A machine builder wants the bare frame of a vertical mill-turn machine, with guideways and feed drives aligned.
He adds motors, spindles, turret, guards and control, and finishes hubs, valve bodies and pulleys in one clamping.

1. Volume: 24 frames a year. Works cost aim: 70,000 euros each in the first year, tooling included.
2. Reach: a turning tool must reach the work axis. A milling tool must reach 320 mm each way from it in both horizontal directions. Vertical stroke: 350 mm or more.
3. Loading by crane: the work axis must come at least 450 mm in front of the tool line.
4. Loads: 5 kN turning, 2 kN milling, 8 kN feed push; work and its spindle weigh 500 kg. Each tool's seat may give 0.03 mm at most under its cut.
5. Rapid feed: 18 m/min with his servo motors (28 N m, 2000 rpm, pilot 114.3, four M12 on 200, shaft 35).
6. His units:
   - milling spindle: 150 diameter, six M10 on 182, 60 kg;
   - turret: foot 260 x 250, centre height 125, eight M12 in two columns 210 apart at 60 pitch, two 12 mm pins, 150 kg;
   - work spindle: 300 diameter, 600 below its flange, twelve M12 on 340.
7. Wet cutting: chips and coolant must leave at the front, into a conveyor held by four M10 at 430 x 100. Flushing line: G3/4.
8. Way oil: 15 bar through one 6 mm hose.
9. Size: within 2.9 m wide, 3.0 m long and 2.9 m high. Mass under 10 t, for the hall crane.
10. Axes square within 0.02 mm in 500 mm. It stands on an ordinary workshop floor without a foundation.
11. We have large and small milling, turning, grinding, sawing, sheet metal, welding, painting and an assembly hall. We buy from iron, steel and aluminium foundries, mineral casters, forges, fabricators and catalogue suppliers.

## Design

## What the reach asks of the axes

Two tools share one work axis, so their spacing adds to the X stroke. The tools stand 490 mm apart. With 370 mm of reach each way for both tools, X needs 2 x (245 + 370) = 1230 mm. Y needs 370 mm behind the tool line and 530 mm in front for loading, 900 mm in all. Z gets 400 mm. Each axis runs 10 mm further to its buffers.

The worst push is 8 kN at a tool far in front of its guides. A motor stalled at 28 N m on a 10 mm lead pushes 2π x 28 / 0.010 = 17.6 kN, and that sizes the drive parts.

## Which body moves, and what it is made of

| Choice | Taken | Alternative | Why it loses |
|---|---|---|---|
| Y motion | work carriage on the bed | travelling bridge | moves the whole portal and both tools instead of a carriage and 500 kg |
| Two tools | one saddle, two vertical slides | one slide for both | milling at 320 mm puts the idle turret 170 mm from the work axis, down in larger work |
| | | two saddles | another X screw, motor and set of blocks, against the cost aim |
| Structure | grey iron 300 | mineral casting | about a third of iron's modulus: a slide's 20 mm walls grow to 60 and nearly fill its 160 mm box |
| | | welded steel | every cell rib needs its own welds, and steel damps less |
| Patterns | foam, one per casting | wood with core boxes | a set for six large, many-celled castings must be paid off in the first year |

The bridge stands on a rear block of the bed. Fourteen M24 screws hold it. Even at 100 kN each and a friction of 0.15 they hold 210 kN against a stalled motor's 17.6, so the joint doesn't slip. Two 16 mm dowels keep its place.

## Three rails in steps on the beam

A tool at y 1150 tips the saddle. Two rails on the beam's front, 340 mm apart, would each see about 8 x 0.65 / 0.34 = 15 kN. A third rail on top takes the vertical push and also holds sideways. The tipping then spreads over 0.75 m of height: 8 x 0.845 / 0.75 = 9 kN. I use roller guides because they are stiffer than ball guides. X and Z share size 35; Y has size 45.

The beam is a ribbed box, 825 high and 475 deep, because the tools twist it. A ledge widens its lower flange to 730 mm, which stiffens it against forces along Y. The ledge costs room for tall work.

## Two slides of unequal reach

Both tool axes must lie on one line. The turret's centre height covers 125 mm of the distance, so its pad sits on the slide's box. The milling spindle needs a barrel carried out to the line, 404 mm from the guide blocks. It is the softer of the two, and I accept that because it sees 2 kN, not 5.

## A pit for the work spindle and the chips

The work spindle hangs 600 mm below its flange. Raising the table to clear it would raise the whole machine, so the bed has a pit 330 mm wide. It leaves 15 mm at each side of the spindle and at least 13 mm below. Its floor falls 2.5 degrees to the outlet at the front, still above the workshop floor. Slopes beside the rails shed coolant into gutters, which lead to a front trough and the pit.

The Y screw can't run in the middle, so it lies 275 mm to one side. At 8 kN that yaws the carriage by 2.2 kN m, or 4.4 kN on each pair of blocks 500 mm apart.

## Feed drives that one motor size can push

With a 5 mm lead, 2000 rpm gives only 10 m/min. With 20 mm, 8 kN needs 28.3 N m at 90% efficiency, over the motor's rating. X and Y take 50 x 10 screws (20 m/min, 14 N m) and share their drive parts. Z takes 40 x 12 (24 m/min, 17 N m).

Two angular contact bearings hold each screw at the motor end, greased between two lip seals. The tail bearing floats, so the screw can grow. A ledge behind each tail block takes the buffer's push. On X and Y, tipping then loads each front M16 with 17.6 x 97 x 66 / (66² + 24²) / 2 = 11 kN, against some 70 kN of preload.

## Keeping the guides true

Wedges press every rail against a milled shoulder. Set screws press the carriage's and slides' datum edges against their blocks. Dowel holes are reamed through both pieces after alignment. Eight M30 screws level the bed.

## Pieces, materials and processes

| Piece | Material | Process | What it asks |
|---|---|---|---|
| Bed, bridge, saddle, slides, carriage | GJL-300 | full-mould casting, stress relief, milling | even walls, openings for sand, raised pads |
| Motor brackets (2) | GJL-300 | full-mould casting, milling | both bores machined from the foot |
| Z motor housings (2) | GJL-300 | sand casting round one core, turning | draft on the plate |
| Nut housings, tail blocks (4 each) | cast iron | milled from bar | plain blocks, foot ground to height |
| Bearing covers (4), levelling pads (8) | C45 | turning | bar sizes |
| Spacers (4) | C45 | turning, hardening, grinding | chamfer for the seal's lip |
| Rail wedges (46) | C45 | sawn from drawn bar | one section for both rail sizes |
| Stop plates (2) | C45 | milled from bright flat | open notch |
| Bracket lids (2) | DC01 sheet | laser cutting | flat |

Guides, ball screws, bearings, seals, couplings, buffers, oil parts and fasteners are bought. A metering manifold on the saddle, the carriage and each slide shares out the oil.

## Order of assembly

1. Level the bed. Fit the Y rails, blocks and drive, then the carriage.
2. Crane on the bridge, square it, tighten and dowel it.
3. Fit the X rails, blocks and drive, then the saddle and its stop plates.
4. Fit the Z rails, blocks and drives, then both slides.
5. Connect the oil lines.

Each drive is built on the bench and goes on as a unit.

## Against the brief

| Target | Verdict |
|---|---|
| Cost 70,000 euros | not costed; quotes and our hours for 24 frames a year must be summed before release; foam patterns, one saddle and shared drive parts serve it |
| Milling reach 320 mm | met at 370 mm for work and chuck up to 240 mm above the seat of the spindle's flange, 10 under the ledge; missed for taller work, which must stay in front of the ledge. Before release the buyer must say how high work and chuck stand above that seat, and how long his Z motors are with brakes; above 240 mm the bridge must stand higher by the difference, which must fit together with the motors into the 0.31 m left above the frame |
| Turning tool at the work axis | met with the saddle at x -245, within its ±615 |
| Z stroke 350 mm | met, 400 |
| Loading 450 mm | met, 530 |
| Feed push 8 kN | met, 14 to 17 N m of 28; pushing upward, Z has 5 kN left for the weight of slide and turret |
| Work and spindle 500 kg | met, 1.2 kN on each of four size 45 blocks, rated at some 90 kN |
| Seat gives 0.03 mm | to be tested; estimates of 85 N/µm (milling) and 215 N/µm (turning) sideways give 0.024 and 0.023 mm |
| Rapid 18 m/min | Y and Z met, 20 and 24 m/min; X open until its screw has a longer lead, then to be tested |
| Customer's units | met, seats to his sizes: bores 150 and 300, turret foot 260 x 250, motor pilots 114.3 |
| Chips and coolant | conveyor's four M10 at 430 x 100 and G3/4 port met; flow to be tested; the pit falls to its outlet, but the gutters, the trough and the floor between the rails are level and may need rinsing by nozzles that the model lacks |
| Oil, 15 bar | to be tested; manifolds, junction and tee are rated at 20 bar, and hoses and tubes are ordered to match |
| Size | met, 2.57 x 2.66 x 2.59 m of 2.9 x 3.0 x 2.9 without his motors; X's may stand out 0.33 m and Z's 0.31 m, so he must give their lengths |
| Mass 10 t | met, about 8.3 t |
| Squareness | to be tested at assembly |
| Ordinary floor | to be tested; eight feet level it, and the level is checked again after a month |

The X screw is the doubt in rapid feed. At the end of travel 1.73 m of it runs free. With a 44 mm core it whirls at (π/L)² x d/4 x √(E/ρ), about 1800 rpm if the nut acts as a hinge and 2800 if it holds the screw straight. The target needs 1800, so before release X must take a longer lead: 16 mm needs only 1125 rpm, and 23 N m at 8 kN. The model still has 10 mm.

Ball screws also run backwards under load, so the builder's Z motors need brakes. The turret and its slide weigh 3.2 kN and turn their screw with up to 3.2 x 12 / 2π = 6.1 N m, so I ask him for brakes that hold at least 12 N m. Until they are fitted, the slides rest on their lower buffers, and one that is raised for alignment must hang on the crane. The model doesn't yet have the higher bridge that taller work would need.

design.py (build123d, millimetres) builds the pieces and their assembly, and ends with product, the parts list, where each made piece names the folder of its shop programs. Its other words: bodies: what moves as one, the first standing still; joins: how the copies of a body hold; joints: a tree, each at 0 in the pose drawn; stops: copies that meet at the end of a range; couples: gears, screws, belts and cables; cables: drawn only; order: each copy with the way it comes from, and how far; show: about six seconds of the product at work; part_of: the larger machine; carries: the load of its use; yearly: how many are made in a year; spec: the ratings, loads, sizes and flows of such a product. Part 1 of 3:

FILE: design.py
import math
from dataclasses import dataclass
from functools import cache

from build123d import *

# The frame is seen from behind: x runs along the beam, y from the rear face to the operator, z up from the floor.

WALL, RIB, CORNER = 25, 20, 15  # outer walls, inner ribs, radius in cored corners
SEAT_HALF, SHOULDER_CLEAR, BLOCK_PAD = 30, 1.5, 55  # half widths of the pads for rails and blocks, room over a shoulder
WEDGE, WEDGE_TAPER, WEDGE_PITCH, WEDGE_GRIP = (150, 18, 10), 10, 320, 4  # wedges press each rail against its shoulder
WEDGE_SCREWS, GROOVE_DEEP, GROOVE_RELIEF, GROOVE_WALL = [(x, -8.5) for x in (-45, 45)], 7, 1, 10
LUG_T, LUG_H, LUG_GAP, SET_SCREWS, SET_SCREW_L = 13, 14, 2, (-20, 20), 16  # datum edge and set screws beside a block
STRIP_T, STRIP_SKIRT, RIDGE, RIDGE_HOOK = 0.3, 2.5, 3, 0.2  # a rail's cover strip and the dovetail that it snaps over
LEAD_IN, DOWEL_IN = 1, 20  # chamfer of a seat, depth of a 10 mm dowel in the lower piece
DOWEL_OVER, REAMER_UNDER, DOWEL_HOLE = 0.012, 0.01, {10: 24, 16: 32}  # an m6 dowel over its size, its hole under, and that hole's depth
PITCH = {6: 1, 8: 1.25, 10: 1.5, 12: 1.75, 16: 2, 20: 2.5, 24: 3, 30: 3.5}  # ISO 261 coarse
CLEAR = {6: 6.6, 8: 9, 10: 11, 12: 13.5, 16: 17.5, 24: 26}  # ISO 273 medium
HEAD = {6: 10, 8: 13, 10: 16, 12: 18, 16: 24, 24: 36}  # ISO 4762


@dataclass(frozen=True)
class Guide:
    """A flanged roller guide to DIN 645."""
    width: float
    height: float
    waist: float
    pitch: float
    screw: int
    hole: tuple  # diameter, counterbore, its depth
    top: float
    gap: float
    block: tuple  # length over the caps, steel length, flange width, body width, flange thickness
    pattern: tuple  # along, across
    thread: int
    grip: float  # iron under the heads of the block screws


G35 = Guide(34, 30.2, 24, 40, 8, (9, 14, 12), 48, 6.5, (124, 79, 100, 68, 13), (62, 82), 10, 33)
G45 = Guide(45, 38, 32, 52.5, 12, (14, 20, 17), 60, 8, (153.2, 106, 120, 84, 15), (80, 100), 12, 36)


@dataclass(frozen=True)
class Feed:
    """A ball screw with its DIN 69051 nut, and what is sized by it."""
    d: float
    lead: float
    journal: float
    seat: float  # outside of the bearings
    tail_bearing: float  # width of the 6207 or 6206
    groove: float  # DIN 471
    nut: tuple  # body diameter, body length, flange diameter, flange thickness, over the flats
    nut_circle: float
    nut_screw: int
    housing: tuple  # width, axis to foot, screws across
    cover: float
    cover_circle: float
    nose: float  # of the buffer
    lock_nut: float
    tail: tuple  # width, axis to foot, screws across
    tail_screw: tuple  # thread, iron under the head
    seal: tuple  # DIN 3760: shaft, outside, width
    motor_face: float


F50 = Feed(50, 10, 35, 72, 17, 33, (75, 79, 110, 16, 85), 93, 10, (140, 60, 100), 106, 88, 74, 52, (160, 100, 116), (16, 45), (45, 62, 8), -185)
F40 = Feed(40, 12, 30, 62, 16, 28.6, (63, 69, 93, 14, 70), 78, 8, (120, 106, 84), 94, 78, 60, 45, (140, 60, 104), (12, 30), (40, 52, 7), -200)

# Feed drives, along the screw from its shoulder; the motor lies toward minus
# Each thrust pair is packed with grease for life between two shaft seals, which run on the screw's collar and on the spacer
THRUST_B, SPACER_L, LOCK_NUT_B, DRIVE_END, COLLAR_L = 15, 15, 12, (-100, -60), 20
SEAT_FACE, COVER_GAP, SEAL_FLOOR, COVER_FACE, BUFFER_L, BUFFER_EAR = 4, 0.5, 11, 16, 30, 6
SPIGOT_PLAY, SPACER_PLAY, EDGE, TURNING_GAP = 0.1, 0.1, 0.5, 1
REACH, SPACER_AT = COVER_FACE + BUFFER_L, -2 * THRUST_B - SPACER_L
SHOULDER_BACK = -42  # wall behind the thrust bearings
MOTOR_RECESS, RECESS_DEEP, MOTOR_CIRCLE, MOTOR_WALL = 114.3, 5, 200, 30  # servo 180 input
COUPLING_D, COUPLING_L, COUPLING_HUB, COUPLING_AT, MOTOR_SHAFT = 81, 95, 36, -64, 35  # its clamp screws lie 13 from its ends
NUT_ANGLES = (15, 45, 135, 165, 195, 225, 315, 345)
HOUSING_PITCH, HOUSING_GRIP, HOUSING_RIM = 40, 32, 11
TAIL_T, TAIL_WALL, TAIL_INSET, TAIL_SCREWS = 90, 55, 60, (24, 66)  # length, wall behind the buffer, place of the bearing, two rows of screws
TAIL_STOP = 6  # height of the ledge behind a tail block, which takes the buffer's force
BRACKET, BRACKET_BORE, BRACKET_FLOOR, SPOT = 200, 100, 30, 3
BRACKET_SCREWS = [(x, z) for x in (-58, 58) for z in (-138, -64)]
BRACKET_DOWELS = [(x, -101) for x in (-58, 58)]
BRACKET_TAPS = [(82, 12), (82, 48)]  # beside the motor's recess
LID, LID_R, LID_AT, LID_SCREWS = (BRACKET, 150, 1.9), 5, -100, [(x, y) for x in (-90, 90) for y in (-40, 40)]  # its M8 threads also take lifting eyes
PLATE, PLATE_T, PLATE_R, DRAFT = 220, 35, 8, 1.2  # plate of the Z motor housing
POT_D, POT_BORE, POT_R, POT_WINDOW = 120, 92, 5, (70, -153, -46)
PLATE_SCREWS, PLATE_DOWELS, PLATE_GRIP = [(x, y) for x in (-96, 96) for y in (-75, 28)], [(x, -24) for x in (-96, 96)], 22

# Bed
HALF, PORTAL_HALF = 930, 546
FOOT_Z, BED_Z, FLOOR_Z, JOINT_Z = 55, 90, 615, 722
BLOCK_L, HUMP_END, BASE_END, BED_L = 760, 2300, 2500, 2630
SKIRT_Z, GUTTER_Z, RIM_Z, RIM, BASE_HALF = 290, 380, 400, 33, 700
HUMP_FOOT, HUMP_TOP, HUMP_Z, HUMP_EDGE = 762, 635, 650, 420
# The pit takes the work spindle's tail; flushed from its rear end, it falls to an outlet for the builder's chip conveyor
PIT_HALF, PIT_Y, PIT_Z, PIT_FALL, PIT_R = 165, 600, 265, 2.5, 40
FLUSH_PORT = (0, PIT_Y - WALL, 470)
OUTLET_HOLES = [(x, z) for x in (-215, 215) for z in (150, 250)]
REAR_STEP, REAR_RIM = 8, (590, 660, 570)  # the raised rim of the rear face
REAR_WINDOWS = [
    [(620, 405), (858, 405), (858, 535), (620, 535)],
    [(620, 155), (858, 155), (858, 273), (620, 273)],
    [(390, 405), (492, 405), (492, 535), (413, 535)],
    [(275, 112), (427, 112), (427, 330), (320, 330)],
]
LONG_WINDOWS = [(256, 405, 282, 535), (198, 163, 220, 277)]  # half width and height, below and above
REAR_PAD, PAD_HOLES = ((497, 618), (268, 430)), [(x, z) for x in (525, 597) for z in (297, 350, 403)]
BLOCK_BAYS = [(REAR_STEP + WALL, 275), (295, 465), (485, 735)]
BLOCK_CELLS = [
    [(571, 350), (905, 350), (905, 667), (571, 667)],
    [(365, 585), (310, 375), (551, 375), (551, 585)],
    [(305, 355), (242, 112), (551, 112), (551, 355)],
    [(-345, 585), (-283, 350), (283, 350), (345, 585)],
    [(-278, 330), (-222, 115), (222, 115), (278, 330)],
]
RIB_HOLES, SAND_WINDOWS = [(740, 500), (440, 480), (420, 240), (0, 470), (0, 220)], (0, 440, 680)
SIDE_HOLES, SIDE_HOLE_D, SLEEVE_L, SIDE_POCKET = [(y, z) for y in (200, 562) for z in (207, 463)], 126, 70, (100, 315)
HUMP_BAYS, HUMP_CELLS = 5, [
    [(190, 115), (450, 115), (450, 585), (190, 585)],
    [(470, 115), (675, 115), (675, 380), (728, 395), (620, 620), (470, 620)],
]
FOOT_HALF, FOOT_TOP, FOOT_PLATES = 825, 100, [(1340, 1760), (2030, BASE_END)]
REAR_FOOT, SIDE_FOOT = ((250, 465), 140), (800, (280, 505))
FEET = [(s * x, y) for x, y in ((355, 75), (870, 380), (775, 1460), (775, 2130)) for s in (-1, 1)]
PAD_D, PAD_H, PAD_BEVEL, PAD_DIMPLE, LEVEL_SCREW = 100, 32, 8, (31, 8), 120  # dimple and length
EYE_AT, EYE_D, EYE_Z = (680, 1990), 130, 630  # bosses for lifting eyes

# Bridge
BEAM_HALF, SKIN_HALF, BEAM_Z, BEAM_TOP = 1220, 1280, 1130, 1955
TOP_DEPTH, BEAM_DEPTH, KNEES, SKIN, BEAM_WALL = 335, 475, (1855, 1705), 30, 35
LEDGE_Y, LEDGE_Z, LEG_DEPTH, FLANGE_Z = 730, 1170, 680, 765
WINDOW_ROWS = [(1260, 1489), (1608, 1878)]
WINDOW_COLUMNS = [(139, 154), (417, 154), (640, 64), (822, 64), (1065, 168)]  # middle, width
BEAM_BAYS = [(10, 268), (288, PORTAL_HALF), (571, 721), (741, 905), (HALF, 1195)]
PANEL_DEEP, PANELS = 12, [((-518, 518), (1185, 1903)), ((577, 888), (1578, 1903)), ((577, 888), (958, 1520)), ((940, 1170), (1185, 1903))]
LEG_WINDOWS, LEG_WINDOW = [(x, z) for x in (649, 828) for z in (998, 1130)], (102, 68)
TRIANGLES = [[(115, 1862), (305, 1862), (115, 1440)], [(400, 1660), (400, 1265), (222, 1265)]]
EAR_TIPS, EAR_ROOT, EAR_T, EAR_HOLE = [(BEAM_HALF, 1075), (1270, 1100)], 940, 40, (1015, 1073, 80)
POCKET_TOP, POCKET_DEEP, POCKET_R = 900, 80, 10
REAR_POCKETS, SIDE_POCKETS = [(578, 730), (750, 902)], [(95, 255), (275, 435), (455, 615)]
LEG_HOLES, LEG_HOLE_Z, LEG_HOLE_D = (150, 335, 520), (842, 997), 85
BOLT_INSET = 36
BRIDGE_BOLTS = [(s * x, y) for s in (-1, 1) for x, y in (
    *[(sum(p) / 2, y) for p in REAR_POCKETS for y in (BOLT_INSET, BLOCK_L - BOLT_INSET)],
    *[(HALF - BOLT_INSET, sum(p) / 2) for p in SIDE_POCKETS])]
BRIDGE_DOWELS = [(s * 740, BLOCK_L - BOLT_INSET) for s in (-1, 1)]

# Axes: seats of the rails and lines of the screws
X_TRAVEL, Y_TRAVEL, Z_TRAVEL, OVERTRAVEL = 1230, 900, 400, 10  # working strokes, and the room from each end to its buffer
X_STROKE, Y_STROKE, Z_STROKE = (t + 2 * OVERTRAVEL for t in (X_TRAVEL, Y_TRAVEL, Z_TRAVEL))
X_RAIL_L, Y_RAIL_L, Z_RAIL_L = 2 * SKIN_HALF, 1680, 1000
TOP_RAIL, FRONT_SEAT, FRONT_RAILS, X_SCREW_Z = (305, 1970), 485, (1245, 1585), 1415
Y_RAIL_X, Y_RAIL_AT, Y_SEAT, Y_SCREW = 460, 1265, 660, (275, 685, 720)
Z_AXES, Z_RAIL_X, Z_RAIL_AT, Z_SEAT, Z_SCREW = (-245, 245), 135, 1915, 698, (640, 2385)
X_BLOCKS, Y_BLOCKS, Z_BLOCKS = (195, 245), 250, (1510, 1900)
SADDLE_AT, CARRIAGE_AT, CARRIAGE_MIN = -157, 1050, 770

# Saddle, about its middle in x
SADDLE_HALF, SADDLE_REAR, SLAB_Y, SLAB_Z = 445, 200, (545, 690), (1185, 2510)
TRAY_Z, TRAY_FLOOR, GUSSETS, GUSSET_Y = (2008, 2162), 2058, (85, 303, 435), 510
GUSSET_WINDOW = [(483, 2224), (483, 2408), (320, 2224)]
SADDLE_PANELS = [[(545, 2168), (545, 2475), (520, 2475), (255, 2168)], [(237, 2045), (545, 2045), (545, 2135), (237, 2135)], [(580, 1530), (652, 1530), (652, 2490), (580, 2490)]]
SLAB_HOLES, TRAY_HOLES, SMALL_HOLE = [(605, 2404 - 168 * k) for k in range(6)], [(265, 2100), (356, 2100)], 52
TRAY_WINDOW, TRAY_PORTS = ((130, 260), 2116), (0, 369)
TOP_RECESS, BOSS_HALF = ((100, 290), (SADDLE_REAR, 375)), 115
CHANNEL_HALF, CHANNEL_Y, TUNNEL_HALF, TUNNEL_Y, NUT_WINDOW = 80, 575, 80, 655, ((-95, -42), (1350, 1405))
STOP_HALF, STOP_Y, STOP_T, STOP_PLAY, NOTCH_HALF = 110, (548, 668), 18, 3, 28  # plates that close the X screw's tunnel and meet its buffers
STOP_SCREWS, STOP_X = [(y, z) for y in (565, 650) for z in (-96, 96)], SADDLE_HALF - OVERTRAVEL - STOP_T

# Z slides and work carriage
# Both spindles are motor spindles and need no motor pad: BBT40 of 150 with its tool release inside, and A2-8 of 300, 500 N m, 600 under its flange
SLIDE_HALF, SLIDE_T, SLIDE_Z, SLIDE_BOX, HEAD_TOP, PAD_RISE = 200, 40, (1200, 1970), 80, 1450, 6
TOOL_Y, CENTRE_HEIGHT, SPINDLE_D, SPINDLE_BOSS, SPINDLE_CIRCLE = 1150, 125, 150, 214, 182
BOX_Y, BOX_KNEE, BOX_TOP, BOX_RIB, BOX_HOLES, BOX_HOLE_D = TOOL_Y - CENTRE_HEIGHT, 1600, 920, 1720, [(880, 1325), (890, 1590), (850, 1830)], 80
TURRET_HALF, TURRET_HOLES = 130, [(x, z) for x in (-105, 105) for z in (1235, 1295, 1355, 1415)]
CARRIAGE_HALF, CARRIAGE_L, DECK_Z, KEEL_HALF, KEEL_Z, SOLE_T = 535, 700, (835, 865), 150, 640, 42
WORK_D, WORK_BOSS, WORK_CIRCLE, WORK_Z = 300, 380, 340, 880
SCREW_RIBS, SCREW_RIB_Z, DEEP_RIBS = (-45, 120, 230, 340), 785, (-210, -120, 120, 210)  # over the Y screw, and on the carriage's free side

# Threads for lifting eyes, for the brackets and straps that lock each axis in transit or service, and for the builder's way covers, carriers and switches
SADDLE_EYES, SLIDE_EYE, CARRIAGE_EYES = [(x, 590) for x in (-70, 70)], (0, 875), [(x, y) for x in (-Y_RAIL_X, Y_RAIL_X) for y in (-120, 120)]
X_LOCK, Y_LOCK, Z_LOCK, LOCK_PITCH, LOCK_Y = 1210, 590, 1600, 50, 672
COVER_X, COVER_Y, COVER_Z, COVER_INSET = (-500, -300, 300, 500), 380, 560, 20

# Way oil: a hose to the saddle and one to the carriage, with their spare length coiled; without the coils' ties
HOSE_D, TUBE_D, TEE, TEE_AT = 6, 4, (30, 16, 50), (630, -20, 275)
HUNG_COIL, LAID_COIL, FLOOR_LOOP, COIL_TURNS = ((420, 1345), (160, 190)), ((35, 195), (130, 135)), ((760, -20), (150, 100)), 6  # middle, half axes
MANIFOLD, MANIFOLD_SCREWS = (120, 24, 30), [(-50, 0), (50, 0)]
JUNCTION = Pos(0, 310, TRAY_FLOOR)  # shares the unmetered main among the manifolds of saddle and slides
SADDLE_MANIFOLD, CARRIAGE_MANIFOLD, SLIDE_MANIFOLD = Pos(0, 420, TRAY_FLOOR), Pos(-250, 50 - CARRIAGE_L / 2, DECK_Z[1]), Pos(0, 770, SLIDE_Z[1])
OUTLETS, BEND, NIPPLE, TRAY_DRAIN = 16, 10, 10, 480  # pitch of the outlets, bend of a tube, a block's inlet under its top, y of the tray's hole

UP, DOWN = (Align.CENTER, Align.CENTER, Align.MIN), (Align.CENTER, Align.CENTER, Align.MAX)
FLIP, UPRIGHT = Rot(180, 0, 0), Rot(-90, 0, 0)
WAYS = {"+X": (1, 0, 0), "-X": (-1, 0, 0), "+Y": (0, 1, 0), "-Y": (0, -1, 0), "+Z": (0, 0, 1), "-Z": (0, 0, -1)}


# Sketch and feature helpers

def across(y):
    """The plane at y, with x and z as its coordinates; it faces the rear."""
    return Plane.XZ.offset(-y)


def about(middle, half):
    return middle - half, middle + half


def window(u, v, r=0, mode=Mode.ADD):
    with Locations((sum(u) / 2, sum(v) / 2)):
        RectangleRounded(u[1] - u[0], v[1] - v[0], r, mode=mode) if r else Rectangle(u[1] - u[0], v[1] - v[0], mode=mode)


def outline(points, r=0):
    face = Face(Wire.make_polygon(points))
    add(face.fillet_2d(r, face.vertices()) if r else face)


def both_sides(points):
    outline(points + [(-u, v) for u, v in points[::-1]])


def circles(points, d):
    with Locations(*points):
        Circle(d / 2)


def block(x, y, z, mode=Mode.ADD):
    with Locations((x[0], y[0], z[0])):
        Box(x[1] - x[0], y[1] - y[0], z[1] - z[0], align=Align.MIN, mode=mode)


def turned(profile):
    """A round piece from its (radius, z) section."""
    with BuildPart() as piece:
        with BuildSketch(Plane.XZ):
            outline(profile)
        revolve(axis=Axis.Z)
    return piece.part


def polar(circle, angles):
    return [(circle / 2 * math.cos(math.radians(a)), circle / 2 * math.sin(math.radians(a))) for a in angles]


def tapped(places, along, m, deep):
    return {"holes": [tuple(p) for p in places], "along": along, "d": round(m - PITCH[m], 1), "depth": deep + 3 * PITCH[m], "tap": m, "tap_depth": deep}


def drilled(places, along, d, depth, **more):
    return {"holes": [tuple(p) for p in places], "along": along, "d": d, "depth": depth, **more}


def dowelled(places, along, d, upper=0):
    """Dowel holes, drilled and reamed at once through the upper piece and into the lower when the joint has been aligned."""
    return drilled(places, along, d - REAMER_UNDER, upper + DOWEL_HOLE[d], together=True)


def sunk(places, along, m, depth, grip):
    """Clearance holes whose counterbores leave `grip` under the screws' heads."""
    return drilled(places, along, CLEAR[m], depth, counterbore=(HEAD[m] + 2, depth - grip))


def drill(table):
    """Cuts the holes of a table into the part that is being built."""
    tools = []
    for row in table:
        r, depth = row["d"] / 2, row["depth"]
        wide, deep = (row["tap"], row["tap_depth"]) if "tap" in row else row.get("counterbore", (row["d"], depth))
        tool = turned([(0, 0), (wide / 2, 0), (wide / 2, deep), *[(r, deep), (r, depth)] * (deep < depth), (0, depth)])
        tools += [tool.moved(Plane(p, z_dir=WAYS[row["along"]]).location) for p in row["holes"]]
    add(tools, mode=Mode.SUBTRACT)


def seat(d, mouth, floor):
    """Cuts a bore on the z axis, with a lead-in at its mouth."""
    inward = math.copysign(LEAD_IN, floor - mouth)
    add(turned([(0, mouth), (d / 2 + LEAD_IN, mouth), (d / 2, mouth + inward), (d / 2, floor), (0, floor)]), mode=Mode.SUBTRACT)


def heading(frame, *local):
    """The name of a direction that is given in the frame."""
    v = (frame * Pos(*local)).position - frame.position
    return next(name for name, w in WAYS.items() if v.dot(Vector(w)) > 0.9)


# Where rails, blocks and screws lie. A rail runs along its plane's x and has its shoulder toward the plane's +y and its wedges toward -y.

X_RAILS = [Plane((0, *TOP_RAIL), (1, 0, 0), (0, 0, 1)), *[Plane((0, FRONT_SEAT, z), (1, 0, 0), (0, 1, 0)) for z in FRONT_RAILS]]
Y_RAILS = [Plane((s * Y_RAIL_X, Y_RAIL_AT, Y_SEAT), (0, s, 0), (0, 0, 1)) for s in (-1, 1)]
Z_RAILS = [Plane((x + s * Z_RAIL_X, Z_SEAT, Z_RAIL_AT), (0, 0, -s), (0, 1, 0)) for x in Z_AXES for s in (-1, 1)]
SADDLE_BLOCKS = [Pos(s * X_BLOCKS[k > 0], 0, 0) * rail.location for k, rail in enumerate(X_RAILS) for s in (-1, 1)]
CARRIAGE_BLOCKS = [Pos(0, s * Y_BLOCKS - Y_RAIL_AT, 0) * rail.location for rail in Y_RAILS for s in (-1, 1)]
SLIDE_BLOCKS = [Pos(-Z_AXES[0], 0, z - Z_RAIL_AT) * rail.location for rail in Z_RAILS[:2] for z in Z_BLOCKS]
CARRIAGE_MASTER, SLIDE_MASTERS = CARRIAGE_BLOCKS[:2], {-1: SLIDE_BLOCKS[:2], 1: SLIDE_BLOCKS[2:]}  # the blocks that lie against a datum edge
TOP_PAD, FRONT_PAD, SLIDE_BACK, CARRIAGE_SOLE = TOP_RAIL[1] + G35.top, FRONT_SEAT + G35.top, Z_SEAT + G35.top, Y_SEAT + G45.top

X_SCREW_Y, X_SHOULDER = FRONT_SEAT + BRACKET / 2, -X_TRAVEL / 2 - SADDLE_HALF - REACH
X_DRIVE = Plane((X_SHOULDER, X_SCREW_Y, X_SCREW_Z), (0, 0, -1), (1, 0, 0)).location
Y_DRIVE = Plane(Y_SCREW, (-1, 0, 0), (0, 1, 0)).location
Z_DRIVES = [Plane((x, *Z_SCREW), (-1, 0, 0), (0, 0, -1)).location for x in Z_AXES]
# Along each screw: the face of the tail block, and the seat of the nut's flange as the frame stands
X_TAIL, X_NUT = REACH + X_TRAVEL + 2 * SADDLE_HALF + BUFFER_L, SADDLE_AT - F50.nut[1] / 2 - X_SHOULDER
Y_TAIL, Y_NUT = REACH + Y_STROKE + F50.nut[1] + F50.nut[3] + BUFFER_L, REACH + F50.nut[3] + CARRIAGE_AT - CARRIAGE_MIN
Z_TAIL, Z_NUT = REACH + Z_STROKE + F40.nut[1] + F40.nut[3] + BUFFER_L, REACH + F40.nut[3] + Z_STROKE
X_NUT_PAD, Y_NUT_PAD = X_SCREW_Y + F50.housing[1], Y_SCREW[2] + F50.housing[1]
Y_NUT_Y = Y_SCREW[1] + Y_NUT + F50.nut[1] / 2 - CARRIAGE_AT
X_NUT_OIL, Y_NUT_OIL = -(F50.nut[1] + F50.nut[3]) / 2, Y_NUT_Y - (F50.nut[1] + F50.nut[3]) / 2  # the middles of the flanges
Z_TAIL_PAD, Z_PLATE_PAD = Z_SCREW[0] - F40.tail[1], Z_SCREW[1] - F40.motor_face - PLATE_T
Z_TAIL_SPAN, Z_NUT_SPAN = (Z_SCREW[1] - Z_TAIL - TAIL_T, Z_SCREW[1] - Z_TAIL + RIB), about(Z_SCREW[1] - Z_NUT - F40.nut[1] / 2, F40.nut[1] / 2)


def on(frames, points):
    """The points, given in each of the frames."""
    return [frame * Pos(*p) for frame in frames for p in points]


def spots(frames, points):
    return [tuple(round(v, 3) for v in place.position) for place in on(frames, points)]


def rail_holes(g, length, z=0):
    count = round(length / g.pitch)
    return [((k - (count - 1) / 2) * g.pitch, 0, z) for k in range(count)]


def wedge_places(g, length):
    count = round(length / WEDGE_PITCH)
    return [((k - (count - 1) / 2) * length / count, -g.width / 2, 0) for k in range(count)]


def wedge_holes(g, length, z):
    return [(x + u, y + v, z) for x, y, _ in wedge_places(g, length) for u, v in WEDGE_SCREWS]


def wedge_back(z):
    """The wedge's width at a height over the rail's seat."""
    return WEDGE[1] - (WEDGE[2] / 2 - z) * math.tan(math.radians(WEDGE_TAPER))


def groove_section(g, top):
    """The wedges' groove runs a little way under the rail, so that they press on the rail alone."""
    side = -g.width / 2
    return [(side + GROOVE_RELIEF, top), (side + GROOVE_RELIEF, -GROOVE_DEEP), *[(side - wedge_back(z), z) for z in (-GROOVE_DEEP, top)]]


def seat_span(g):
    return -g.width / 2 - WEDGE[1] - GROOVE_WALL, SEAT_HALF


def rail_taps(rails, g, length, deep):
    frames = [r.location for r in rails]
    down = heading(frames[0], 0, 0, -1)
    return [tapped(spots(frames, rail_holes(g, length)), down, g.screw, deep), tapped(spots(frames, wedge_holes(g, length, -GROOVE_DEEP)), down, 6, 12)]


def pad_span(g):
    return -g.block[2] / 2 - LUG_GAP - LUG_T, g.block[2] / 2 + LUG_T


def set_screws(g, out):
    """Places on the set screws' lines, so far out from the block's flange."""
    return [(x, -g.block[2] / 2 - out, g.top - LUG_H / 2) for x in SET_SCREWS]


def lug_taps(g, master):
    return tapped(spots(master, set_screws(g, LUG_GAP + LUG_T)), heading(master[0], 0, 1, 0), 6, LUG_T + LUG_GAP)


def block_holes(g, above):
    return [(i * g.pattern[0] / 2, j * g.pattern[1] / 2, g.top + above) for i in (-1, 1) for j in (-1, 1)]


def housing_holes(f, nut, above=0):
    return [(i * f.housing[2] / 2, f.housing[1] + above, nut + (f.nut[1] + j * HOUSING_PITCH) / 2) for i in (-1, 1) for j in (-1, 1)]


def housing_dowels(f, nut, above=0):
    return [(i * f.housing[2] / 2, f.housing[1] + above, nut + f.nut[1] / 2) for i in (-1, 1)]


def housing_fixing(drive, f, nut, thick):
    """Screws and dowels for a nut housing, through a casting of that thickness."""
    down = heading(drive, 0, -1, 0)
    return [
        sunk(spots([drive], housing_holes(f, nut, thick)), down, 12, thick, HOUSING_GRIP),
        drilled(spots([drive], housing_dowels(f, nut, thick)), down, 8, thick, counterbore=(CLEAR[12], thick - HOUSING_GRIP)),  # pilot holes
        dowelled(spots([drive], housing_dowels(f, nut, HOUSING_GRIP)), down, 10, HOUSING_GRIP),
    ]


def tail_holes(f, tail, above=0):
    return [(i * f.tail[2] / 2, above - f.tail[1], tail + z) for i in (-1, 1) for z in TAIL_SCREWS]


def bracket_holes(points, above=0):
    return [(x, above - BRACKET / 2, z) for x, z in points]


def rail_seat(g, length, rise):
    """A raised pad with a shoulder and a groove for the wedges, both of which stay under the blocks."""
    (edge, _), top = seat_span(g), g.gap - SHOULDER_CLEAR
    with BuildPart() as pad:
        with BuildSketch(Plane.YZ):
            outline([(edge, -rise), (edge, top), *groove_section(g, top)[:0:-1], (GROOVE_RELIEF - g.width / 2, 0), (g.width / 2, 0), (g.width / 2, top), (SEAT_HALF, top), (SEAT_HALF, -rise)])
        extrude(amount=length / 2, both=True)
    return pad.part


def rail_seats(rails, g, length, rise):
    return [rail_seat(g, length, rise).moved(rail.location) for rail in rails]


def block_pads(g, blocks, master):
    """Raised pads; on the master rail, set screws in a lug press each block against a datum edge."""
    (lo, hi), x = pad_span(g), about(0, BLOCK_PAD)
    with BuildPart() as pads:
        with Locations(*blocks):
            block(x, (lo, hi), (g.top, g.top + PAD_RISE))
        with Locations(*master):
            for y in ((lo, lo + LUG_T), (hi - LUG_T, hi)):
                block(x, y, (g.top - LUG_H, g.top))
    return pads.part


def pad_spans(tail):
    """Pads for the motor bracket and the tail block: across the screw, and along it."""
    return [(about(0, BRACKET / 2), (-SKIN_HALF - X_SHOULDER, SEAT_FACE)), (about(0, F50.tail[0] / 2), (tail - RIB, tail + TAIL_T))]


def drive_pads(drive, tail, rise):
    with BuildPart() as pads:
        with Locations(drive):
            for x, z in pad_spans(tail):
                block(x, (-BRACKET / 2 - rise, -BRACKET / 2), z)
            block(about(0, F50.tail[0] / 2), (-BRACKET / 2 - rise, TAIL_STOP - BRACKET / 2), (tail + TAIL_T, tail + TAIL_T + RIB))
    return pads.part


def drive_holes(drive, tail, along):
    return [
        tapped(spots([drive], bracket_holes(BRACKET_SCREWS)), along, 16, 28),
        dowelled(spots([drive], bracket_holes(BRACKET_DOWELS)), along, 10),
        tapped(spots([drive], tail_holes(F50, tail)), along, F50.tail_screw[0], 28),
    ]


# Large castings

BED_HOLES = [
    *rail_taps(Y_RAILS, G45, Y_RAIL_L, 28),
    *drive_holes(Y_DRIVE, Y_TAIL, "-Z"),
    tapped([(*p, JOINT_Z) for p in BRIDGE_BOLTS], "-Z", 24, 42),
    dowelled([(*p, JOINT_Z) for p in BRIDGE_DOWELS], "-Z", 16),
    tapped([(s * EYE_AT[0], EYE_AT[1], EYE_Z) for s in (-1, 1)], "-Z", 30, 50),
    tapped([(s * x, 0, z) for s in (-1, 1) for x, z in PAD_HOLES], "+Y", 16, 24),
    tapped([(*p, FOOT_Z) for p in FEET], "+Z", 30, FOOT_TOP - FOOT_Z + 7),
    tapped([(s * Y_LOCK, y, HUMP_Z) for s in (-1, 1) for y in about(TOOL_Y, LOCK_PITCH)], "-Z", 12, 20),
    tapped([(x, COVER_Y, FLOOR_Z) for x in COVER_X], "-Z", 8, 14),
    tapped([(x, HUMP_END, COVER_Z) for x in COVER_X], "-Y", 8, 14),
    tapped([(x, BASE_END, z) for x, z in OUTLET_HOLES], "-Y", 10, 16),
    drilled([FLUSH_PORT], "+Y", 24.5, WALL + 10, tap=26.44, pitch=1.814, tap_depth=WALL + 4),  # G3/4 for the flushing line, which comes in through the rear window and the ribs' holes
]


def pit_floor(y):
    return PIT_Z - (y - PIT_Y) * math.tan(math.radians(PIT_FALL))


def pit():
    with BuildPart() as room:
        with BuildSketch(Plane.YZ):
            outline([(PIT_Y, PIT_Z), (BASE_END, pit_floor(BASE_END)), (BASE_END, SKIRT_Z), (BASE_END - WALL, SKIRT_Z), (BASE_END - WALL, HUMP_Z), (PIT_Y, HUMP_Z)])
        extrude(amount=PIT_HALF, both=True)
        fillet(room.edges().sort_by(SortBy.LENGTH)[-2:], PIT_R)
    return room.part


@cache
def bed_casting():
    bay = (HUMP_END - WALL - BLOCK_L + RIB) / HUMP_BAYS
    bays = [BLOCK_L + k * bay for k in range(HUMP_BAYS)]
    with BuildPart() as bed:
        with BuildSketch(across(0)):  # rear block
            outline([(0, BED_Z), (HALF, BED_Z), (HALF, JOINT_Z), (PORTAL_HALF, JOINT_Z), (PORTAL_HALF, FLOOR_Z), (0, FLOOR_Z)])
        extrude(amount=-BLOCK_L)
        with BuildSketch(across(0)):
            outline([(0, BED_Z), (HALF, BED_Z), (HALF, REAR_RIM[1]), REAR_RIM[:2], REAR_RIM[::2], (0, REAR_RIM[2])])
        extrude(amount=-REAR_STEP, mode=Mode.SUBTRACT)
        with BuildSketch(across(BLOCK_L)):  # hump and gutter
            outline([(0, BED_Z), (BASE_HALF, BED_Z), (BASE_HALF, GUTTER_Z - WALL), (HALF - WALL, GUTTER_Z - WALL), (HALF - WALL, SKIRT_Z), (HALF, SKIRT_Z),
                     (HALF, RIM_Z), (HALF - RIM, RIM_Z), (HALF - RIM, GUTTER_Z), (HUMP_FOOT, GUTTER_Z), (HUMP_TOP, HUMP_Z), (HUMP_EDGE, HUMP_Z),
                     (HUMP_EDGE - RIB, FLOOR_Z), (0, FLOOR_Z)])
        extrude(amount=BLOCK_L - HUMP_END)
        block((0, HALF), (HUMP_END - WALL, BED_L), (SKIRT_Z, GUTTER_Z))  # front trough
        block((0, HALF), (HUMP_END, BED_L), (GUTTER_Z, RIM_Z))
        block((0, BASE_HALF), (HUMP_END, BASE_END), (BED_Z, SKIRT_Z))
        for y in FOOT_PLATES:  # outriggers
            block((BASE_HALF, FOOT_HALF), y, (FOOT_Z, FOOT_TOP))
            for rib in (y[0], y[1] - WALL):
                block((BASE_HALF, FOOT_HALF), (rib, rib + WALL), (FOOT_TOP, GUTTER_Z - WALL))
        block(REAR_FOOT[0], (REAR_STEP, REAR_FOOT[1]), (FOOT_Z, BED_Z))
        block((SIDE_FOOT[0], HALF), SIDE_FOOT[1], (FOOT_Z, BED_Z))
        with Locations((*EYE_AT, GUTTER_Z)):
            Cylinder(EYE_D / 2, EYE_Z - GUTTER_Z, align=UP)

        for y0, y1 in BLOCK_BAYS:  # cells of the rear block
            with BuildSketch(across(y0)):
                for cell in BLOCK_CELLS:
                    outline(cell, CORNER)
                window((PORTAL_HALF + WALL, HALF - WALL), (BED_Z + WALL, SIDE_POCKET[1]), CORNER)
            extrude(amount=y0 - y1, mode=Mode.SUBTRACT)
        with BuildSketch(across(BLOCK_BAYS[0][1])):
            circles(RIB_HOLES, 90)
        extrude(amount=BLOCK_BAYS[0][1] - BLOCK_BAYS[2][0], mode=Mode.SUBTRACT)
        with BuildSketch(Plane.XY.offset(BED_Z)):  # the inner bays open below, through both levels
            for y, _ in BLOCK_BAYS[1:]:
                for x in SAND_WINDOWS:
                    window(about(x, 70), (y + CORNER, y + 140), 2 * CORNER)
        extrude(amount=GUTTER_Z - BED_Z, mode=Mode.SUBTRACT)
        block((0, PIT_HALF + WALL), (PIT_Y - WALL, BLOCK_L), (PIT_Z - WALL - 5, FLOOR_Z))  # wall round the pit's rear end
        with BuildSketch(across(0)):
            for points in REAR_WINDOWS:
                outline(points, CORNER)
            for x0, z0, x1, z1 in LONG_WINDOWS:
                outline([(-x0, z0), (x0, z0), (x1, z1), (-x1, z1)], CORNER)
        extrude(amount=-BLOCK_BAYS[0][0], mode=Mode.SUBTRACT)
        block(REAR_PAD[0], (0, BLOCK_BAYS[0][0] + CORNER), REAR_PAD[1])
        with BuildSketch(Plane.YZ.offset(HALF)):  # sleeves for lifting bars
            circles(SIDE_HOLES, SIDE_HOLE_D + 2 * RIB)
        extrude(amount=-SLEEVE_L)
        with BuildSketch(Plane.YZ.offset(HALF)):
            circles(SIDE_HOLES, SIDE_HOLE_D)
        extrude(amount=-SLEEVE_L, mode=Mode.SUBTRACT)
        with BuildSketch(Plane.YZ.offset(HALF)):
            window(BLOCK_BAYS[1], SIDE_POCKET, POCKET_R)
        extrude(amount=SIDE_FOOT[0] - HALF, mode=Mode.SUBTRACT)
        with BuildSketch(across(0)):  # seat of the rear foot's nut
            window(about(abs(FEET[0][0]), 45), (FOOT_TOP, FOOT_TOP + 40), POCKET_R)
        extrude(amount=-REAR_FOOT[1] + WALL, mode=Mode.SUBTRACT)

        with BuildSketch(*[across(y) for y in bays]):  # cells of the hump, open below
            for cell in HUMP_CELLS:
                outline(cell, CORNER)
        extrude(amount=RIB - bay, mode=Mode.SUBTRACT)
        with BuildSketch(Plane.YZ):
            for y in bays:
                ends = (y, y + bay - RIB)
                outline([*[(v, BED_Z + WALL) for v in ends], *[(v, pit_floor(v) - WALL) for v in ends[::-1]]], CORNER)
        extrude(amount=PIT_HALF, mode=Mode.SUBTRACT)
        with BuildSketch(Plane.XY.offset(BED_Z)):
            for y in bays:
                for x in (0, 312, 577):
                    window(about(x, 70), about(y + (bay - RIB) / 2, 100), 2 * CORNER)
        extrude(amount=WALL, mode=Mode.SUBTRACT)
        with BuildSketch(Plane.XY.offset(BED_Z)):
            window((PIT_HALF + WALL, BASE_HALF - WALL), (HUMP_END, BASE_END - WALL), CORNER)
        extrude(amount=SKIRT_Z - BED_Z, mode=Mode.SUBTRACT)
        block((0, PIT_HALF), (HUMP_END, BASE_END - WALL), (BED_Z, pit_floor(BASE_END) - WALL), Mode.SUBTRACT)
        with BuildSketch(Plane.XY.offset(RIM_Z)):
            window(about(0, HALF - RIM), (HUMP_END, BED_L - WALL), CORNER)
        extrude(amount=SKIRT_Z + WALL - RIM_Z, mode=Mode.SUBTRACT)
        mirror(about=Plane.YZ)
        add(pit(), mode=Mode.SUBTRACT)
        add(rail_seats(Y_RAILS, G45, Y_RAIL_L, Y_SEAT - FLOOR_Z))
        add(drive_pads(Y_DRIVE, Y_TAIL, 15))
    return bed.part


def make_bed():
    with BuildPart() as bed:
        add(bed_casting())
        drill(BED_HOLES)
    return bed.part


BRIDGE_HOLES = [
    *rail_taps(X_RAILS[:1], G35, X_RAIL_L, 20),
    *rail_taps(X_RAILS[1:], G35, X_RAIL_L, 20),
    *drive_holes(X_DRIVE, X_TAIL, "-Y"),
    drilled([(*p, JOINT_Z) for p in BRIDGE_BOLTS], "+Z", CLEAR[24], FLANGE_Z - JOINT_Z + 10),
    dowelled([(*p, FLANGE_Z) for p in BRIDGE_DOWELS], "-Z", 16, FLANGE_Z - JOINT_Z),
    tapped([(s * (SADDLE_HALF + LOCK_PITCH), y, LEDGE_Z) for s in (-1, 1) for y in about(LOCK_Y, LOCK_PITCH / 2)], "-Z", 12, 20),
    tapped([(s * (SKIN_HALF - COVER_INSET), BEAM_DEPTH, z) for s in (-1, 1) for z in (LEDGE_Z + COVER_INSET, KNEES[1] - 2 * COVER_INSET)], "-Y", 8, 14),
]


@cache
def bridge_casting():
    face = [(TOP_DEPTH, BEAM_TOP), (TOP_DEPTH, KNEES[0]), (BEAM_DEPTH, KNEES[1]), (BEAM_DEPTH, LEDGE_Z), (LEDGE_Y, LEDGE_Z), (LEDGE_Y, BEAM_Z)]
    inner = [(TOP_DEPTH - SKIN, KNEES[0] - 12), (BEAM_DEPTH - SKIN, KNEES[1] - 12)]
    roof = [(BEAM_WALL, BEAM_TOP - BEAM_WALL), (TOP_DEPTH - SKIN, BEAM_TOP - BEAM_WALL), *inner]
    beam_cell = [*roof, (BEAM_DEPTH - SKIN, BEAM_Z + SKIN), (BEAM_WALL, BEAM_Z + SKIN)]
    leg_cell = [*roof, (BEAM_DEPTH - SKIN, BEAM_Z), (LEG_DEPTH - WALL, BEAM_Z), (LEG_DEPTH - WALL, POCKET_TOP + WALL), (BEAM_WALL, POCKET_TOP + WALL)]
    with BuildPart() as bridge:
        with BuildSketch(Plane.YZ):  # beam
            outline([(0, BEAM_Z), (0, BEAM_TOP), *face])
        extrude(amount=BEAM_HALF)
        with BuildSketch(Plane.YZ.offset(BEAM_HALF)):  # its front wall runs on under the rails' ends
            outline([(BEAM_DEPTH - SKIN, BEAM_Z), *inner[::-1], (TOP_DEPTH - 2 * SEAT_HALF, BEAM_TOP), *face])
        extrude(amount=SKIN_HALF - BEAM_HALF)
        block((PORTAL_HALF, HALF), (0, LEG_DEPTH), (JOINT_Z, BEAM_Z))  # leg and its toe
        block((PORTAL_HALF, HALF), (LEG_DEPTH, BLOCK_L), (JOINT_Z, FLANGE_Z))
        with BuildSketch(Plane.YZ.offset(HALF - 2 * WALL)):
            outline([(LEG_DEPTH, FLANGE_Z), (BLOCK_L, FLANGE_Z), (LEG_DEPTH, POCKET_TOP)])
        extrude(amount=WALL)
        for y, tip in zip((REAR_STEP, LEG_DEPTH - EAR_T), EAR_TIPS):  # ears for a lifting bar
            with BuildSketch(across(y)):
                outline([(HALF, EAR_ROOT), tip, (tip[0], BEAM_Z), (HALF, BEAM_Z)])
                with Locations(EAR_HOLE[:2]):
                    Circle(EAR_HOLE[2] / 2, mode=Mode.SUBTRACT)
            extrude(amount=-EAR_T)

        for x0, x1 in BEAM_BAYS:
            with BuildSketch(Plane.YZ.offset(x0)):
                outline(leg_cell if PORTAL_HALF < x0 < HALF else beam_cell, CORNER)
            extrude(amount=x1 - x0, mode=Mode.SUBTRACT)
        with BuildSketch(Plane.YZ):  # each cross rib keeps a diagonal strut
            for points in TRIANGLES:
                outline(points, CORNER)
        extrude(amount=BEAM_HALF, mode=Mode.SUBTRACT)
        with BuildSketch(across(0)):
            for x, z in PANELS:
                window(x, z, CORNER)
        extrude(amount=-PANEL_DEEP, mode=Mode.SUBTRACT)
        with BuildSketch(across(0)):
            for x, width in WINDOW_COLUMNS:
                for z in WINDOW_ROWS:
                    window(about(x, width / 2), z, RIB)
            with Locations(*LEG_WINDOWS):
                RectangleRounded(*LEG_WINDOW, CORNER)
        extrude(amount=-BEAM_WALL, mode=Mode.SUBTRACT)
        with BuildSketch(across(0)):  # bolt pockets
            for x in REAR_POCKETS:
                window(x, (FLANGE_Z, POCKET_TOP), POCKET_R)
        extrude(amount=-POCKET_DEEP, mode=Mode.SUBTRACT)
        with BuildSketch(Plane.YZ.offset(HALF)):
            for y in SIDE_POCKETS:
                window(y, (FLANGE_Z, POCKET_TOP), POCKET_R)
        extrude(amount=-POCKET_DEEP, mode=Mode.SUBTRACT)
        with BuildSketch(Plane.YZ.offset(PORTAL_HALF + WALL)):  # cell behind them
            window((POCKET_DEEP + RIB, LEG_DEPTH - WALL), (FLANGE_Z, POCKET_TOP), CORNER)
        extrude(amount=HALF - POCKET_DEEP - RIB - PORTAL_HALF - WALL, mode=Mode.SUBTRACT)
        for z, depth in zip(LEG_HOLE_Z, (WALL, HALF - PORTAL_HALF)):
            with BuildSketch(Plane.YZ.offset(PORTAL_HALF)):
                circles([(y, z) for y in LEG_HOLES], LEG_HOLE_D)
            extrude(amount=depth, mode=Mode.SUBTRACT)
        mirror(about=Plane.YZ)
        add(rail_seats(X_RAILS, G35, X_RAIL_L, 15))
        add(drive_pads(X_DRIVE, X_TAIL, 15))
    return bridge.part


def make_bridge():
    with BuildPart() as bridge:
        add(bridge_casting())
        drill(BRIDGE_HOLES)
    return bridge.part


SADDLE_HOLES = [
    sunk(spots(SADDLE_BLOCKS[:2], block_holes(G35, TRAY_FLOOR - TOP_PAD)), "-Z", 10, TRAY_FLOOR - TOP_PAD, G35.grip),
    sunk(spots(SADDLE_BLOCKS[2:], block_holes(G35, CHANNEL_Y - FRONT_PAD)), "-Y", 10, CHANNEL_Y - FRONT_PAD, G35.grip),
    *housing_fixing(Pos(-SADDLE_AT, 0, 0) * X_DRIVE, F50, X_NUT, SLAB_Y[1] - X_NUT_PAD),
    *rail_taps(Z_RAILS, G35, Z_RAIL_L, 20),
    tapped(spots(Z_DRIVES, tail_holes(F40, Z_TAIL)), "-Y", F40.tail_screw[0], 24),
    tapped(spots(Z_DRIVES, [(*p, F40.motor_face + PLATE_T) for p in PLATE_SCREWS]), "-Z", 12, 26),
    dowelled(spots(Z_DRIVES, [(*p, F40.motor_face + PLATE_T) for p in PLATE_DOWELS]), "-Z", 10),
    tapped(spots([SADDLE_MANIFOLD, JUNCTION], MANIFOLD_SCREWS), "-Z", 6, 14),
    tapped([(*p, SLAB_Z[1]) for p in SADDLE_EYES], "-Z", 20, 40),
    *[tapped([(s * STOP_X, y, X_SCREW_Z + z) for y, z in STOP_SCREWS], way, 10, 20) for s, way in ((-1, "+X"), (1, "-X"))],
    *[tapped([(s * SADDLE_HALF, LOCK_Y, z) for z in (X_LOCK, X_LOCK + LOCK_PITCH, *range(Z_LOCK, BEAM_TOP, LOCK_PITCH))], way, 12, 20) for s, way in ((-1, "+X"), (1, "-X"))],
]
STOP_SEAT = (SLAB_Y[0], STOP_Y[1] + STOP_PLAY), about(X_SCREW_Z, STOP_HALF + STOP_PLAY)


@cache
def saddle_casting():
    """Its top pads set its height and roll, and the front pads, milled square to them, its place and lean; so its blocks need no datum edge."""
    axis, tunnel = Z_AXES[1], about(X_SCREW_Z, TUNNEL_HALF)
    ribs = [Plane.YZ.offset(x - RIB / 2) for x in GUSSETS]
    columns = [about(0, axis - CHANNEL_HALF - RIB), (axis + CHANNEL_HALF + RIB, SADDLE_HALF - RIB)]
    levels = [(SLAB_Z[0] + RIB, tunnel[0] - RIB), (tunnel[1] + RIB, 1975), (1995, SLAB_Z[1] - 35)]
    with BuildPart() as saddle:
        block((0, SADDLE_HALF), SLAB_Y, SLAB_Z)  # the upright slab, and the tray that reaches back over the beam
        block((0, SADDLE_HALF), (SADDLE_REAR, SLAB_Y[0]), (TRAY_Z[0], TRAY_FLOOR))
        block((0, SADDLE_HALF), (SADDLE_REAR, SADDLE_REAR + RIB), TRAY_Z)
        with BuildSketch(*ribs):
            outline([(SADDLE_REAR, TRAY_Z[0]), (SADDLE_REAR, TRAY_Z[1]), (GUSSET_Y, SLAB_Z[1]), (SLAB_Y[0], SLAB_Z[1]), (SLAB_Y[0], KNEES[1]), (TOP_DEPTH + 50, KNEES[0] + 22), (TOP_DEPTH + 50, TRAY_Z[0])])
        extrude(amount=RIB)
        block(about(axis, BOSS_HALF), SLAB_Y, (SLAB_Z[1], Z_PLATE_PAD))  # boss under the Z motor housing
        for z in FRONT_RAILS:
            block(about(X_BLOCKS[1], BLOCK_PAD), (FRONT_PAD, SLAB_Y[0]), about(z, BLOCK_PAD))
        block(*TOP_RECESS, (TRAY_Z[0], TOP_PAD), Mode.SUBTRACT)

        with BuildSketch(*ribs):
            outline(GUSSET_WINDOW, CORNER)
        extrude(amount=RIB, mode=Mode.SUBTRACT)
        with BuildSketch(ribs[-1]):
            window((448, 512), (TRAY_FLOOR + 5, 2116), 5)
        extrude(amount=RIB, mode=Mode.SUBTRACT)
        with BuildSketch(Plane.YZ):  # the oil lines pass through the gussets
            circles(TRAY_HOLES, SMALL_HOLE)
        extrude(amount=SADDLE_HALF, mode=Mode.SUBTRACT)
        with BuildSketch(Plane.XY.offset(TRAY_Z[0])):  # and down to the X blocks
            window(about(0, 3 * OUTLETS), about(TRAY_DRAIN, RIB), CORNER)
        extrude(amount=TRAY_FLOOR - TRAY_Z[0], mode=Mode.SUBTRACT)
        with BuildSketch(Plane.YZ.offset(SADDLE_HALF)):
            for points in SADDLE_PANELS:
                outline(points, 5)
        extrude(amount=-6, mode=Mode.SUBTRACT)
        with BuildSketch(Plane.YZ.offset(SADDLE_HALF)):
            circles([*SLAB_HOLES, (SLAB_HOLES[0][0], sum(levels[0]) / 2)], SMALL_HOLE - 4)
        extrude(amount=-RIB - CORNER, mode=Mode.SUBTRACT)
        with BuildSketch(across(SADDLE_REAR)):
            window(TRAY_WINDOW[0], (TRAY_FLOOR, TRAY_WINDOW[1]), 5)
            circles([(x, (TRAY_FLOOR + TRAY_WINDOW[1]) / 2) for x in TRAY_PORTS], SMALL_HOLE)
        extrude(amount=-RIB, mode=Mode.SUBTRACT)

        with BuildSketch(across(SLAB_Y[0] + RIB)):  # cells of the slab
            for x in columns:
                for z in levels:
                    window(x, z, CORNER)
        extrude(amount=SLAB_Y[0] + RIB + SKIN - SLAB_Y[1], mode=Mode.SUBTRACT)
        with BuildSketch(across(SLAB_Y[1])):
            for z in levels:
                window(about(0, 50), (z[0] + CORNER, z[1] - CORNER), RIB)
        extrude(amount=SKIN, mode=Mode.SUBTRACT)
        with BuildSketch(Plane.XY.offset(SLAB_Z[0])):  # channel for the Z screw
            window(about(axis, CHANNEL_HALF), (CHANNEL_Y, SLAB_Y[1] + CORNER), 4)
        extrude(amount=Z_PLATE_PAD - SLAB_Z[0], mode=Mode.SUBTRACT)
        block(about(axis, CHANNEL_HALF), (CHANNEL_Y, TUNNEL_Y + RIB), about(X_SCREW_Z, TUNNEL_HALF + RIB))
        block(about(axis, CHANNEL_HALF), (CHANNEL_Y, Z_TAIL_PAD), Z_TAIL_SPAN)
        block(about(axis, CHANNEL_HALF), (CHANNEL_Y, Z_TAIL_PAD + TAIL_STOP), (Z_TAIL_SPAN[0] - RIB, Z_TAIL_SPAN[0]))
        block((STOP_X - SKIN, SADDLE_HALF - RIB), SLAB_Y, about(X_SCREW_Z, STOP_HALF + STOP_PLAY + RIB))
        block((STOP_X, SADDLE_HALF), *STOP_SEAT, Mode.SUBTRACT)
        with BuildSketch(Plane.YZ):  # tunnel for the X screw: with a stop plate off, a key reaches the nut, and nut and housing run out at the end
            window((FRONT_SEAT, TUNNEL_Y), tunnel, 4)
        extrude(amount=SADDLE_HALF, mode=Mode.SUBTRACT)
        block((0, F50.nut[1] / 2), (X_NUT_PAD, TUNNEL_Y), tunnel)
        mirror(about=Plane.YZ)
        with BuildSketch(across(SLAB_Y[1])):  # window over the nut's oil fitting
            window(*NUT_WINDOW, POCKET_R)
        extrude(amount=SLAB_Y[1] - TUNNEL_Y, mode=Mode.SUBTRACT)
        add(rail_seats(Z_RAILS, G35, Z_RAIL_L, 15))
    return saddle.part


def make_saddle():
    with BuildPart() as saddle:
        add(saddle_casting())
        drill(SADDLE_HOLES)
    return saddle.part


SLIDE_FRONT, SLIDE_NUT_PAD = SLIDE_BACK + SLIDE_T, (about(0, F40.housing[0] / 2), Z_NUT_SPAN)


def slide_holes(side):
    """Datum edge and strap lie on the side that faces away from the other slide."""
    return [
        sunk(spots(SLIDE_BLOCKS, block_holes(G35, SLIDE_T)), "-Y", 10, SLIDE_T, G35.grip),
        lug_taps(G35, SLIDE_MASTERS[side]),
        *housing_fixing(Pos(-Z_AXES[0], 0, 0) * Z_DRIVES[0], F40, Z_NUT, SLIDE_T),
        tapped(spots([SLIDE_MANIFOLD], MANIFOLD_SCREWS), "-Z", 6, 14),
        tapped([(*SLIDE_EYE, SLIDE_Z[1])], "-Z", 16, SKIN + 4),
        tapped([(side * SLIDE_HALF, SLIDE_FRONT - (SLIDE_T - PAD_RISE) / 2, z) for z in (Z_LOCK, Z_LOCK + LOCK_PITCH)], "+X" if side < 0 else "-X", 12, 20),
    ]


SPINDLE_SLIDE_HOLES = [*slide_holes(-1), tapped([(x, TOOL_Y + y, SLIDE_Z[0]) for x, y in polar(SPINDLE_CIRCLE, range(30, 360, 60))], "+Z", 10, 22)]

TURRET_SLIDE_HOLES = [
    *slide_holes(1),
    tapped([(x, BOX_Y, z) for x, z in TURRET_HOLES], "-Y", 12, 22),
    drilled([(x, BOX_Y, (SLIDE_Z[0] + HEAD_TOP) / 2) for x, _ in TURRET_HOLES[::4]], "-Y", 12, 22, ream=True),  # for the turret's locating pins
]


@cache
def slide_casting(spindle):
    """A closed box on a plate, with the barrel for the milling spindle or with the turret's pad."""
    (bottom, top), front, inside = SLIDE_Z, SLIDE_FRONT, SLIDE_BOX - RIB
    section = [(front, bottom), (BOX_Y, bottom), (BOX_Y, BOX_KNEE), (BOX_TOP, top), (front, top)]
    with BuildPart() as slide:
        with BuildSketch(across(front)):
            outline([(-TURRET_HALF, bottom), (TURRET_HALF, bottom), (SLIDE_HALF, HEAD_TOP - RIB), (SLIDE_HALF, top), (-SLIDE_HALF, top), (-SLIDE_HALF, HEAD_TOP - RIB)], POCKET_R)
        extrude(amount=SLIDE_T - PAD_RISE)
        add(block_pads(G35, SLIDE_BLOCKS, SLIDE_MASTERS[-1 if spindle else 1]))
        block(SLIDE_NUT_PAD[0], (SLIDE_BACK, front), SLIDE_NUT_PAD[1])
        with BuildSketch(Plane.YZ):
            outline(section)
        extrude(amount=SLIDE_BOX, both=True)
        for z, root in ((bottom, TURRET_HALF), (HEAD_TOP - RIB, SLIDE_HALF)):  # shelves stiffen the head sideways
            with BuildSketch(Plane.XY.offset(z)):
                both_sides([(root - POCKET_R, front), (SPINDLE_BOSS / 2 - POCKET_R, TOOL_Y) if spindle else (TURRET_HALF, BOX_Y)])
            extrude(amount=RIB)
        if spindle:
            block(about(0, SLIDE_BOX), (BOX_Y, TOOL_Y), (bottom, HEAD_TOP))
        else:
            block(about(0, TURRET_HALF), (BOX_Y - BEAM_WALL, BOX_Y), (bottom, HEAD_TOP))
        with BuildSketch(Plane.YZ):  # three cells
            with Locations((-RIB, 0)):
                outline(section)
            window((front, BOX_Y), (HEAD_TOP, top - SKIN), mode=Mode.INTERSECT)
            window((front, BOX_Y), about(BOX_RIB, RIB / 2), mode=Mode.SUBTRACT)
            window((front, TOOL_Y - SPINDLE_D / 4 if spindle else BOX_Y - BEAM_WALL), (bottom + RIB, HEAD_TOP - RIB), CORNER)
        extrude(amount=inside, both=True, mode=Mode.SUBTRACT)
        if spindle:
            with Locations((0, TOOL_Y, bottom)):
                Cylinder(SPINDLE_BOSS / 2, HEAD_TOP - bottom, align=UP)
                Cylinder(SPINDLE_D / 2, HEAD_TOP - bottom, align=UP, mode=Mode.SUBTRACT)
                Cylinder(SPINDLE_D / 2 + LEAD_IN, RECESS_DEEP, align=UP, mode=Mode.SUBTRACT)
        with BuildSketch(Plane.YZ):
            circles(BOX_HOLES, BOX_HOLE_D)
        extrude(amount=SLIDE_BOX, both=True, mode=Mode.SUBTRACT)
        with BuildSketch(across(front)):  # window for the nut housing's screws and dowels
            window(about(0, inside), about(sum(Z_NUT_SPAN) / 2, 2 * RIB), POCKET_R / 2)
        extrude(amount=front - BOX_Y, mode=Mode.SUBTRACT)
    return slide.part


def make_spindle_slide():
    with BuildPart() as slide:
        add(slide_casting(True))
        drill(SPINDLE_SLIDE_HOLES)
    return slide.part


def make_turret_slide():
    with BuildPart() as slide:
        add(slide_casting(False))
        drill(TURRET_SLIDE_HOLES)
    return slide.part


CARRIAGE_HOLES = [
    sunk(spots(CARRIAGE_BLOCKS, block_holes(G45, DECK_Z[1] - CARRIAGE_SOLE)), "-Z", 12, DECK_Z[1] - CARRIAGE_SOLE, G45.grip),
    lug_taps(G45, CARRIAGE_MASTER),
    *housing_fixing(Pos(0, -CARRIAGE_AT, 0) * Y_DRIVE, F50, Y_NUT, DECK_Z[1] - Y_NUT_PAD),
    tapped([(*p, WORK_Z) for p in polar(WORK_CIRCLE, range(15, 360, 30))], "-Z", 12, 24),
    tapped(spots([CARRIAGE_MANIFOLD], MANIFOLD_SCREWS), "-Z", 6, 14),
    tapped([(*p, DECK_Z[1]) for p in CARRIAGE_EYES], "-Z", 16, 30),
    tapped([(x, s * (CARRIAGE_L / 2 - COVER_INSET), DECK_Z[1]) for x in COVER_X for s in (-1, 1)], "-Z", 8, 14),
    *[tapped([(s * CARRIAGE_HALF, y, CARRIAGE_SOLE + PAD_RISE + SOLE_T / 2) for y in about(0, LOCK_PITCH)], way, 12, 20) for s, way in ((-1, "+X"), (1, "-X"))],
]
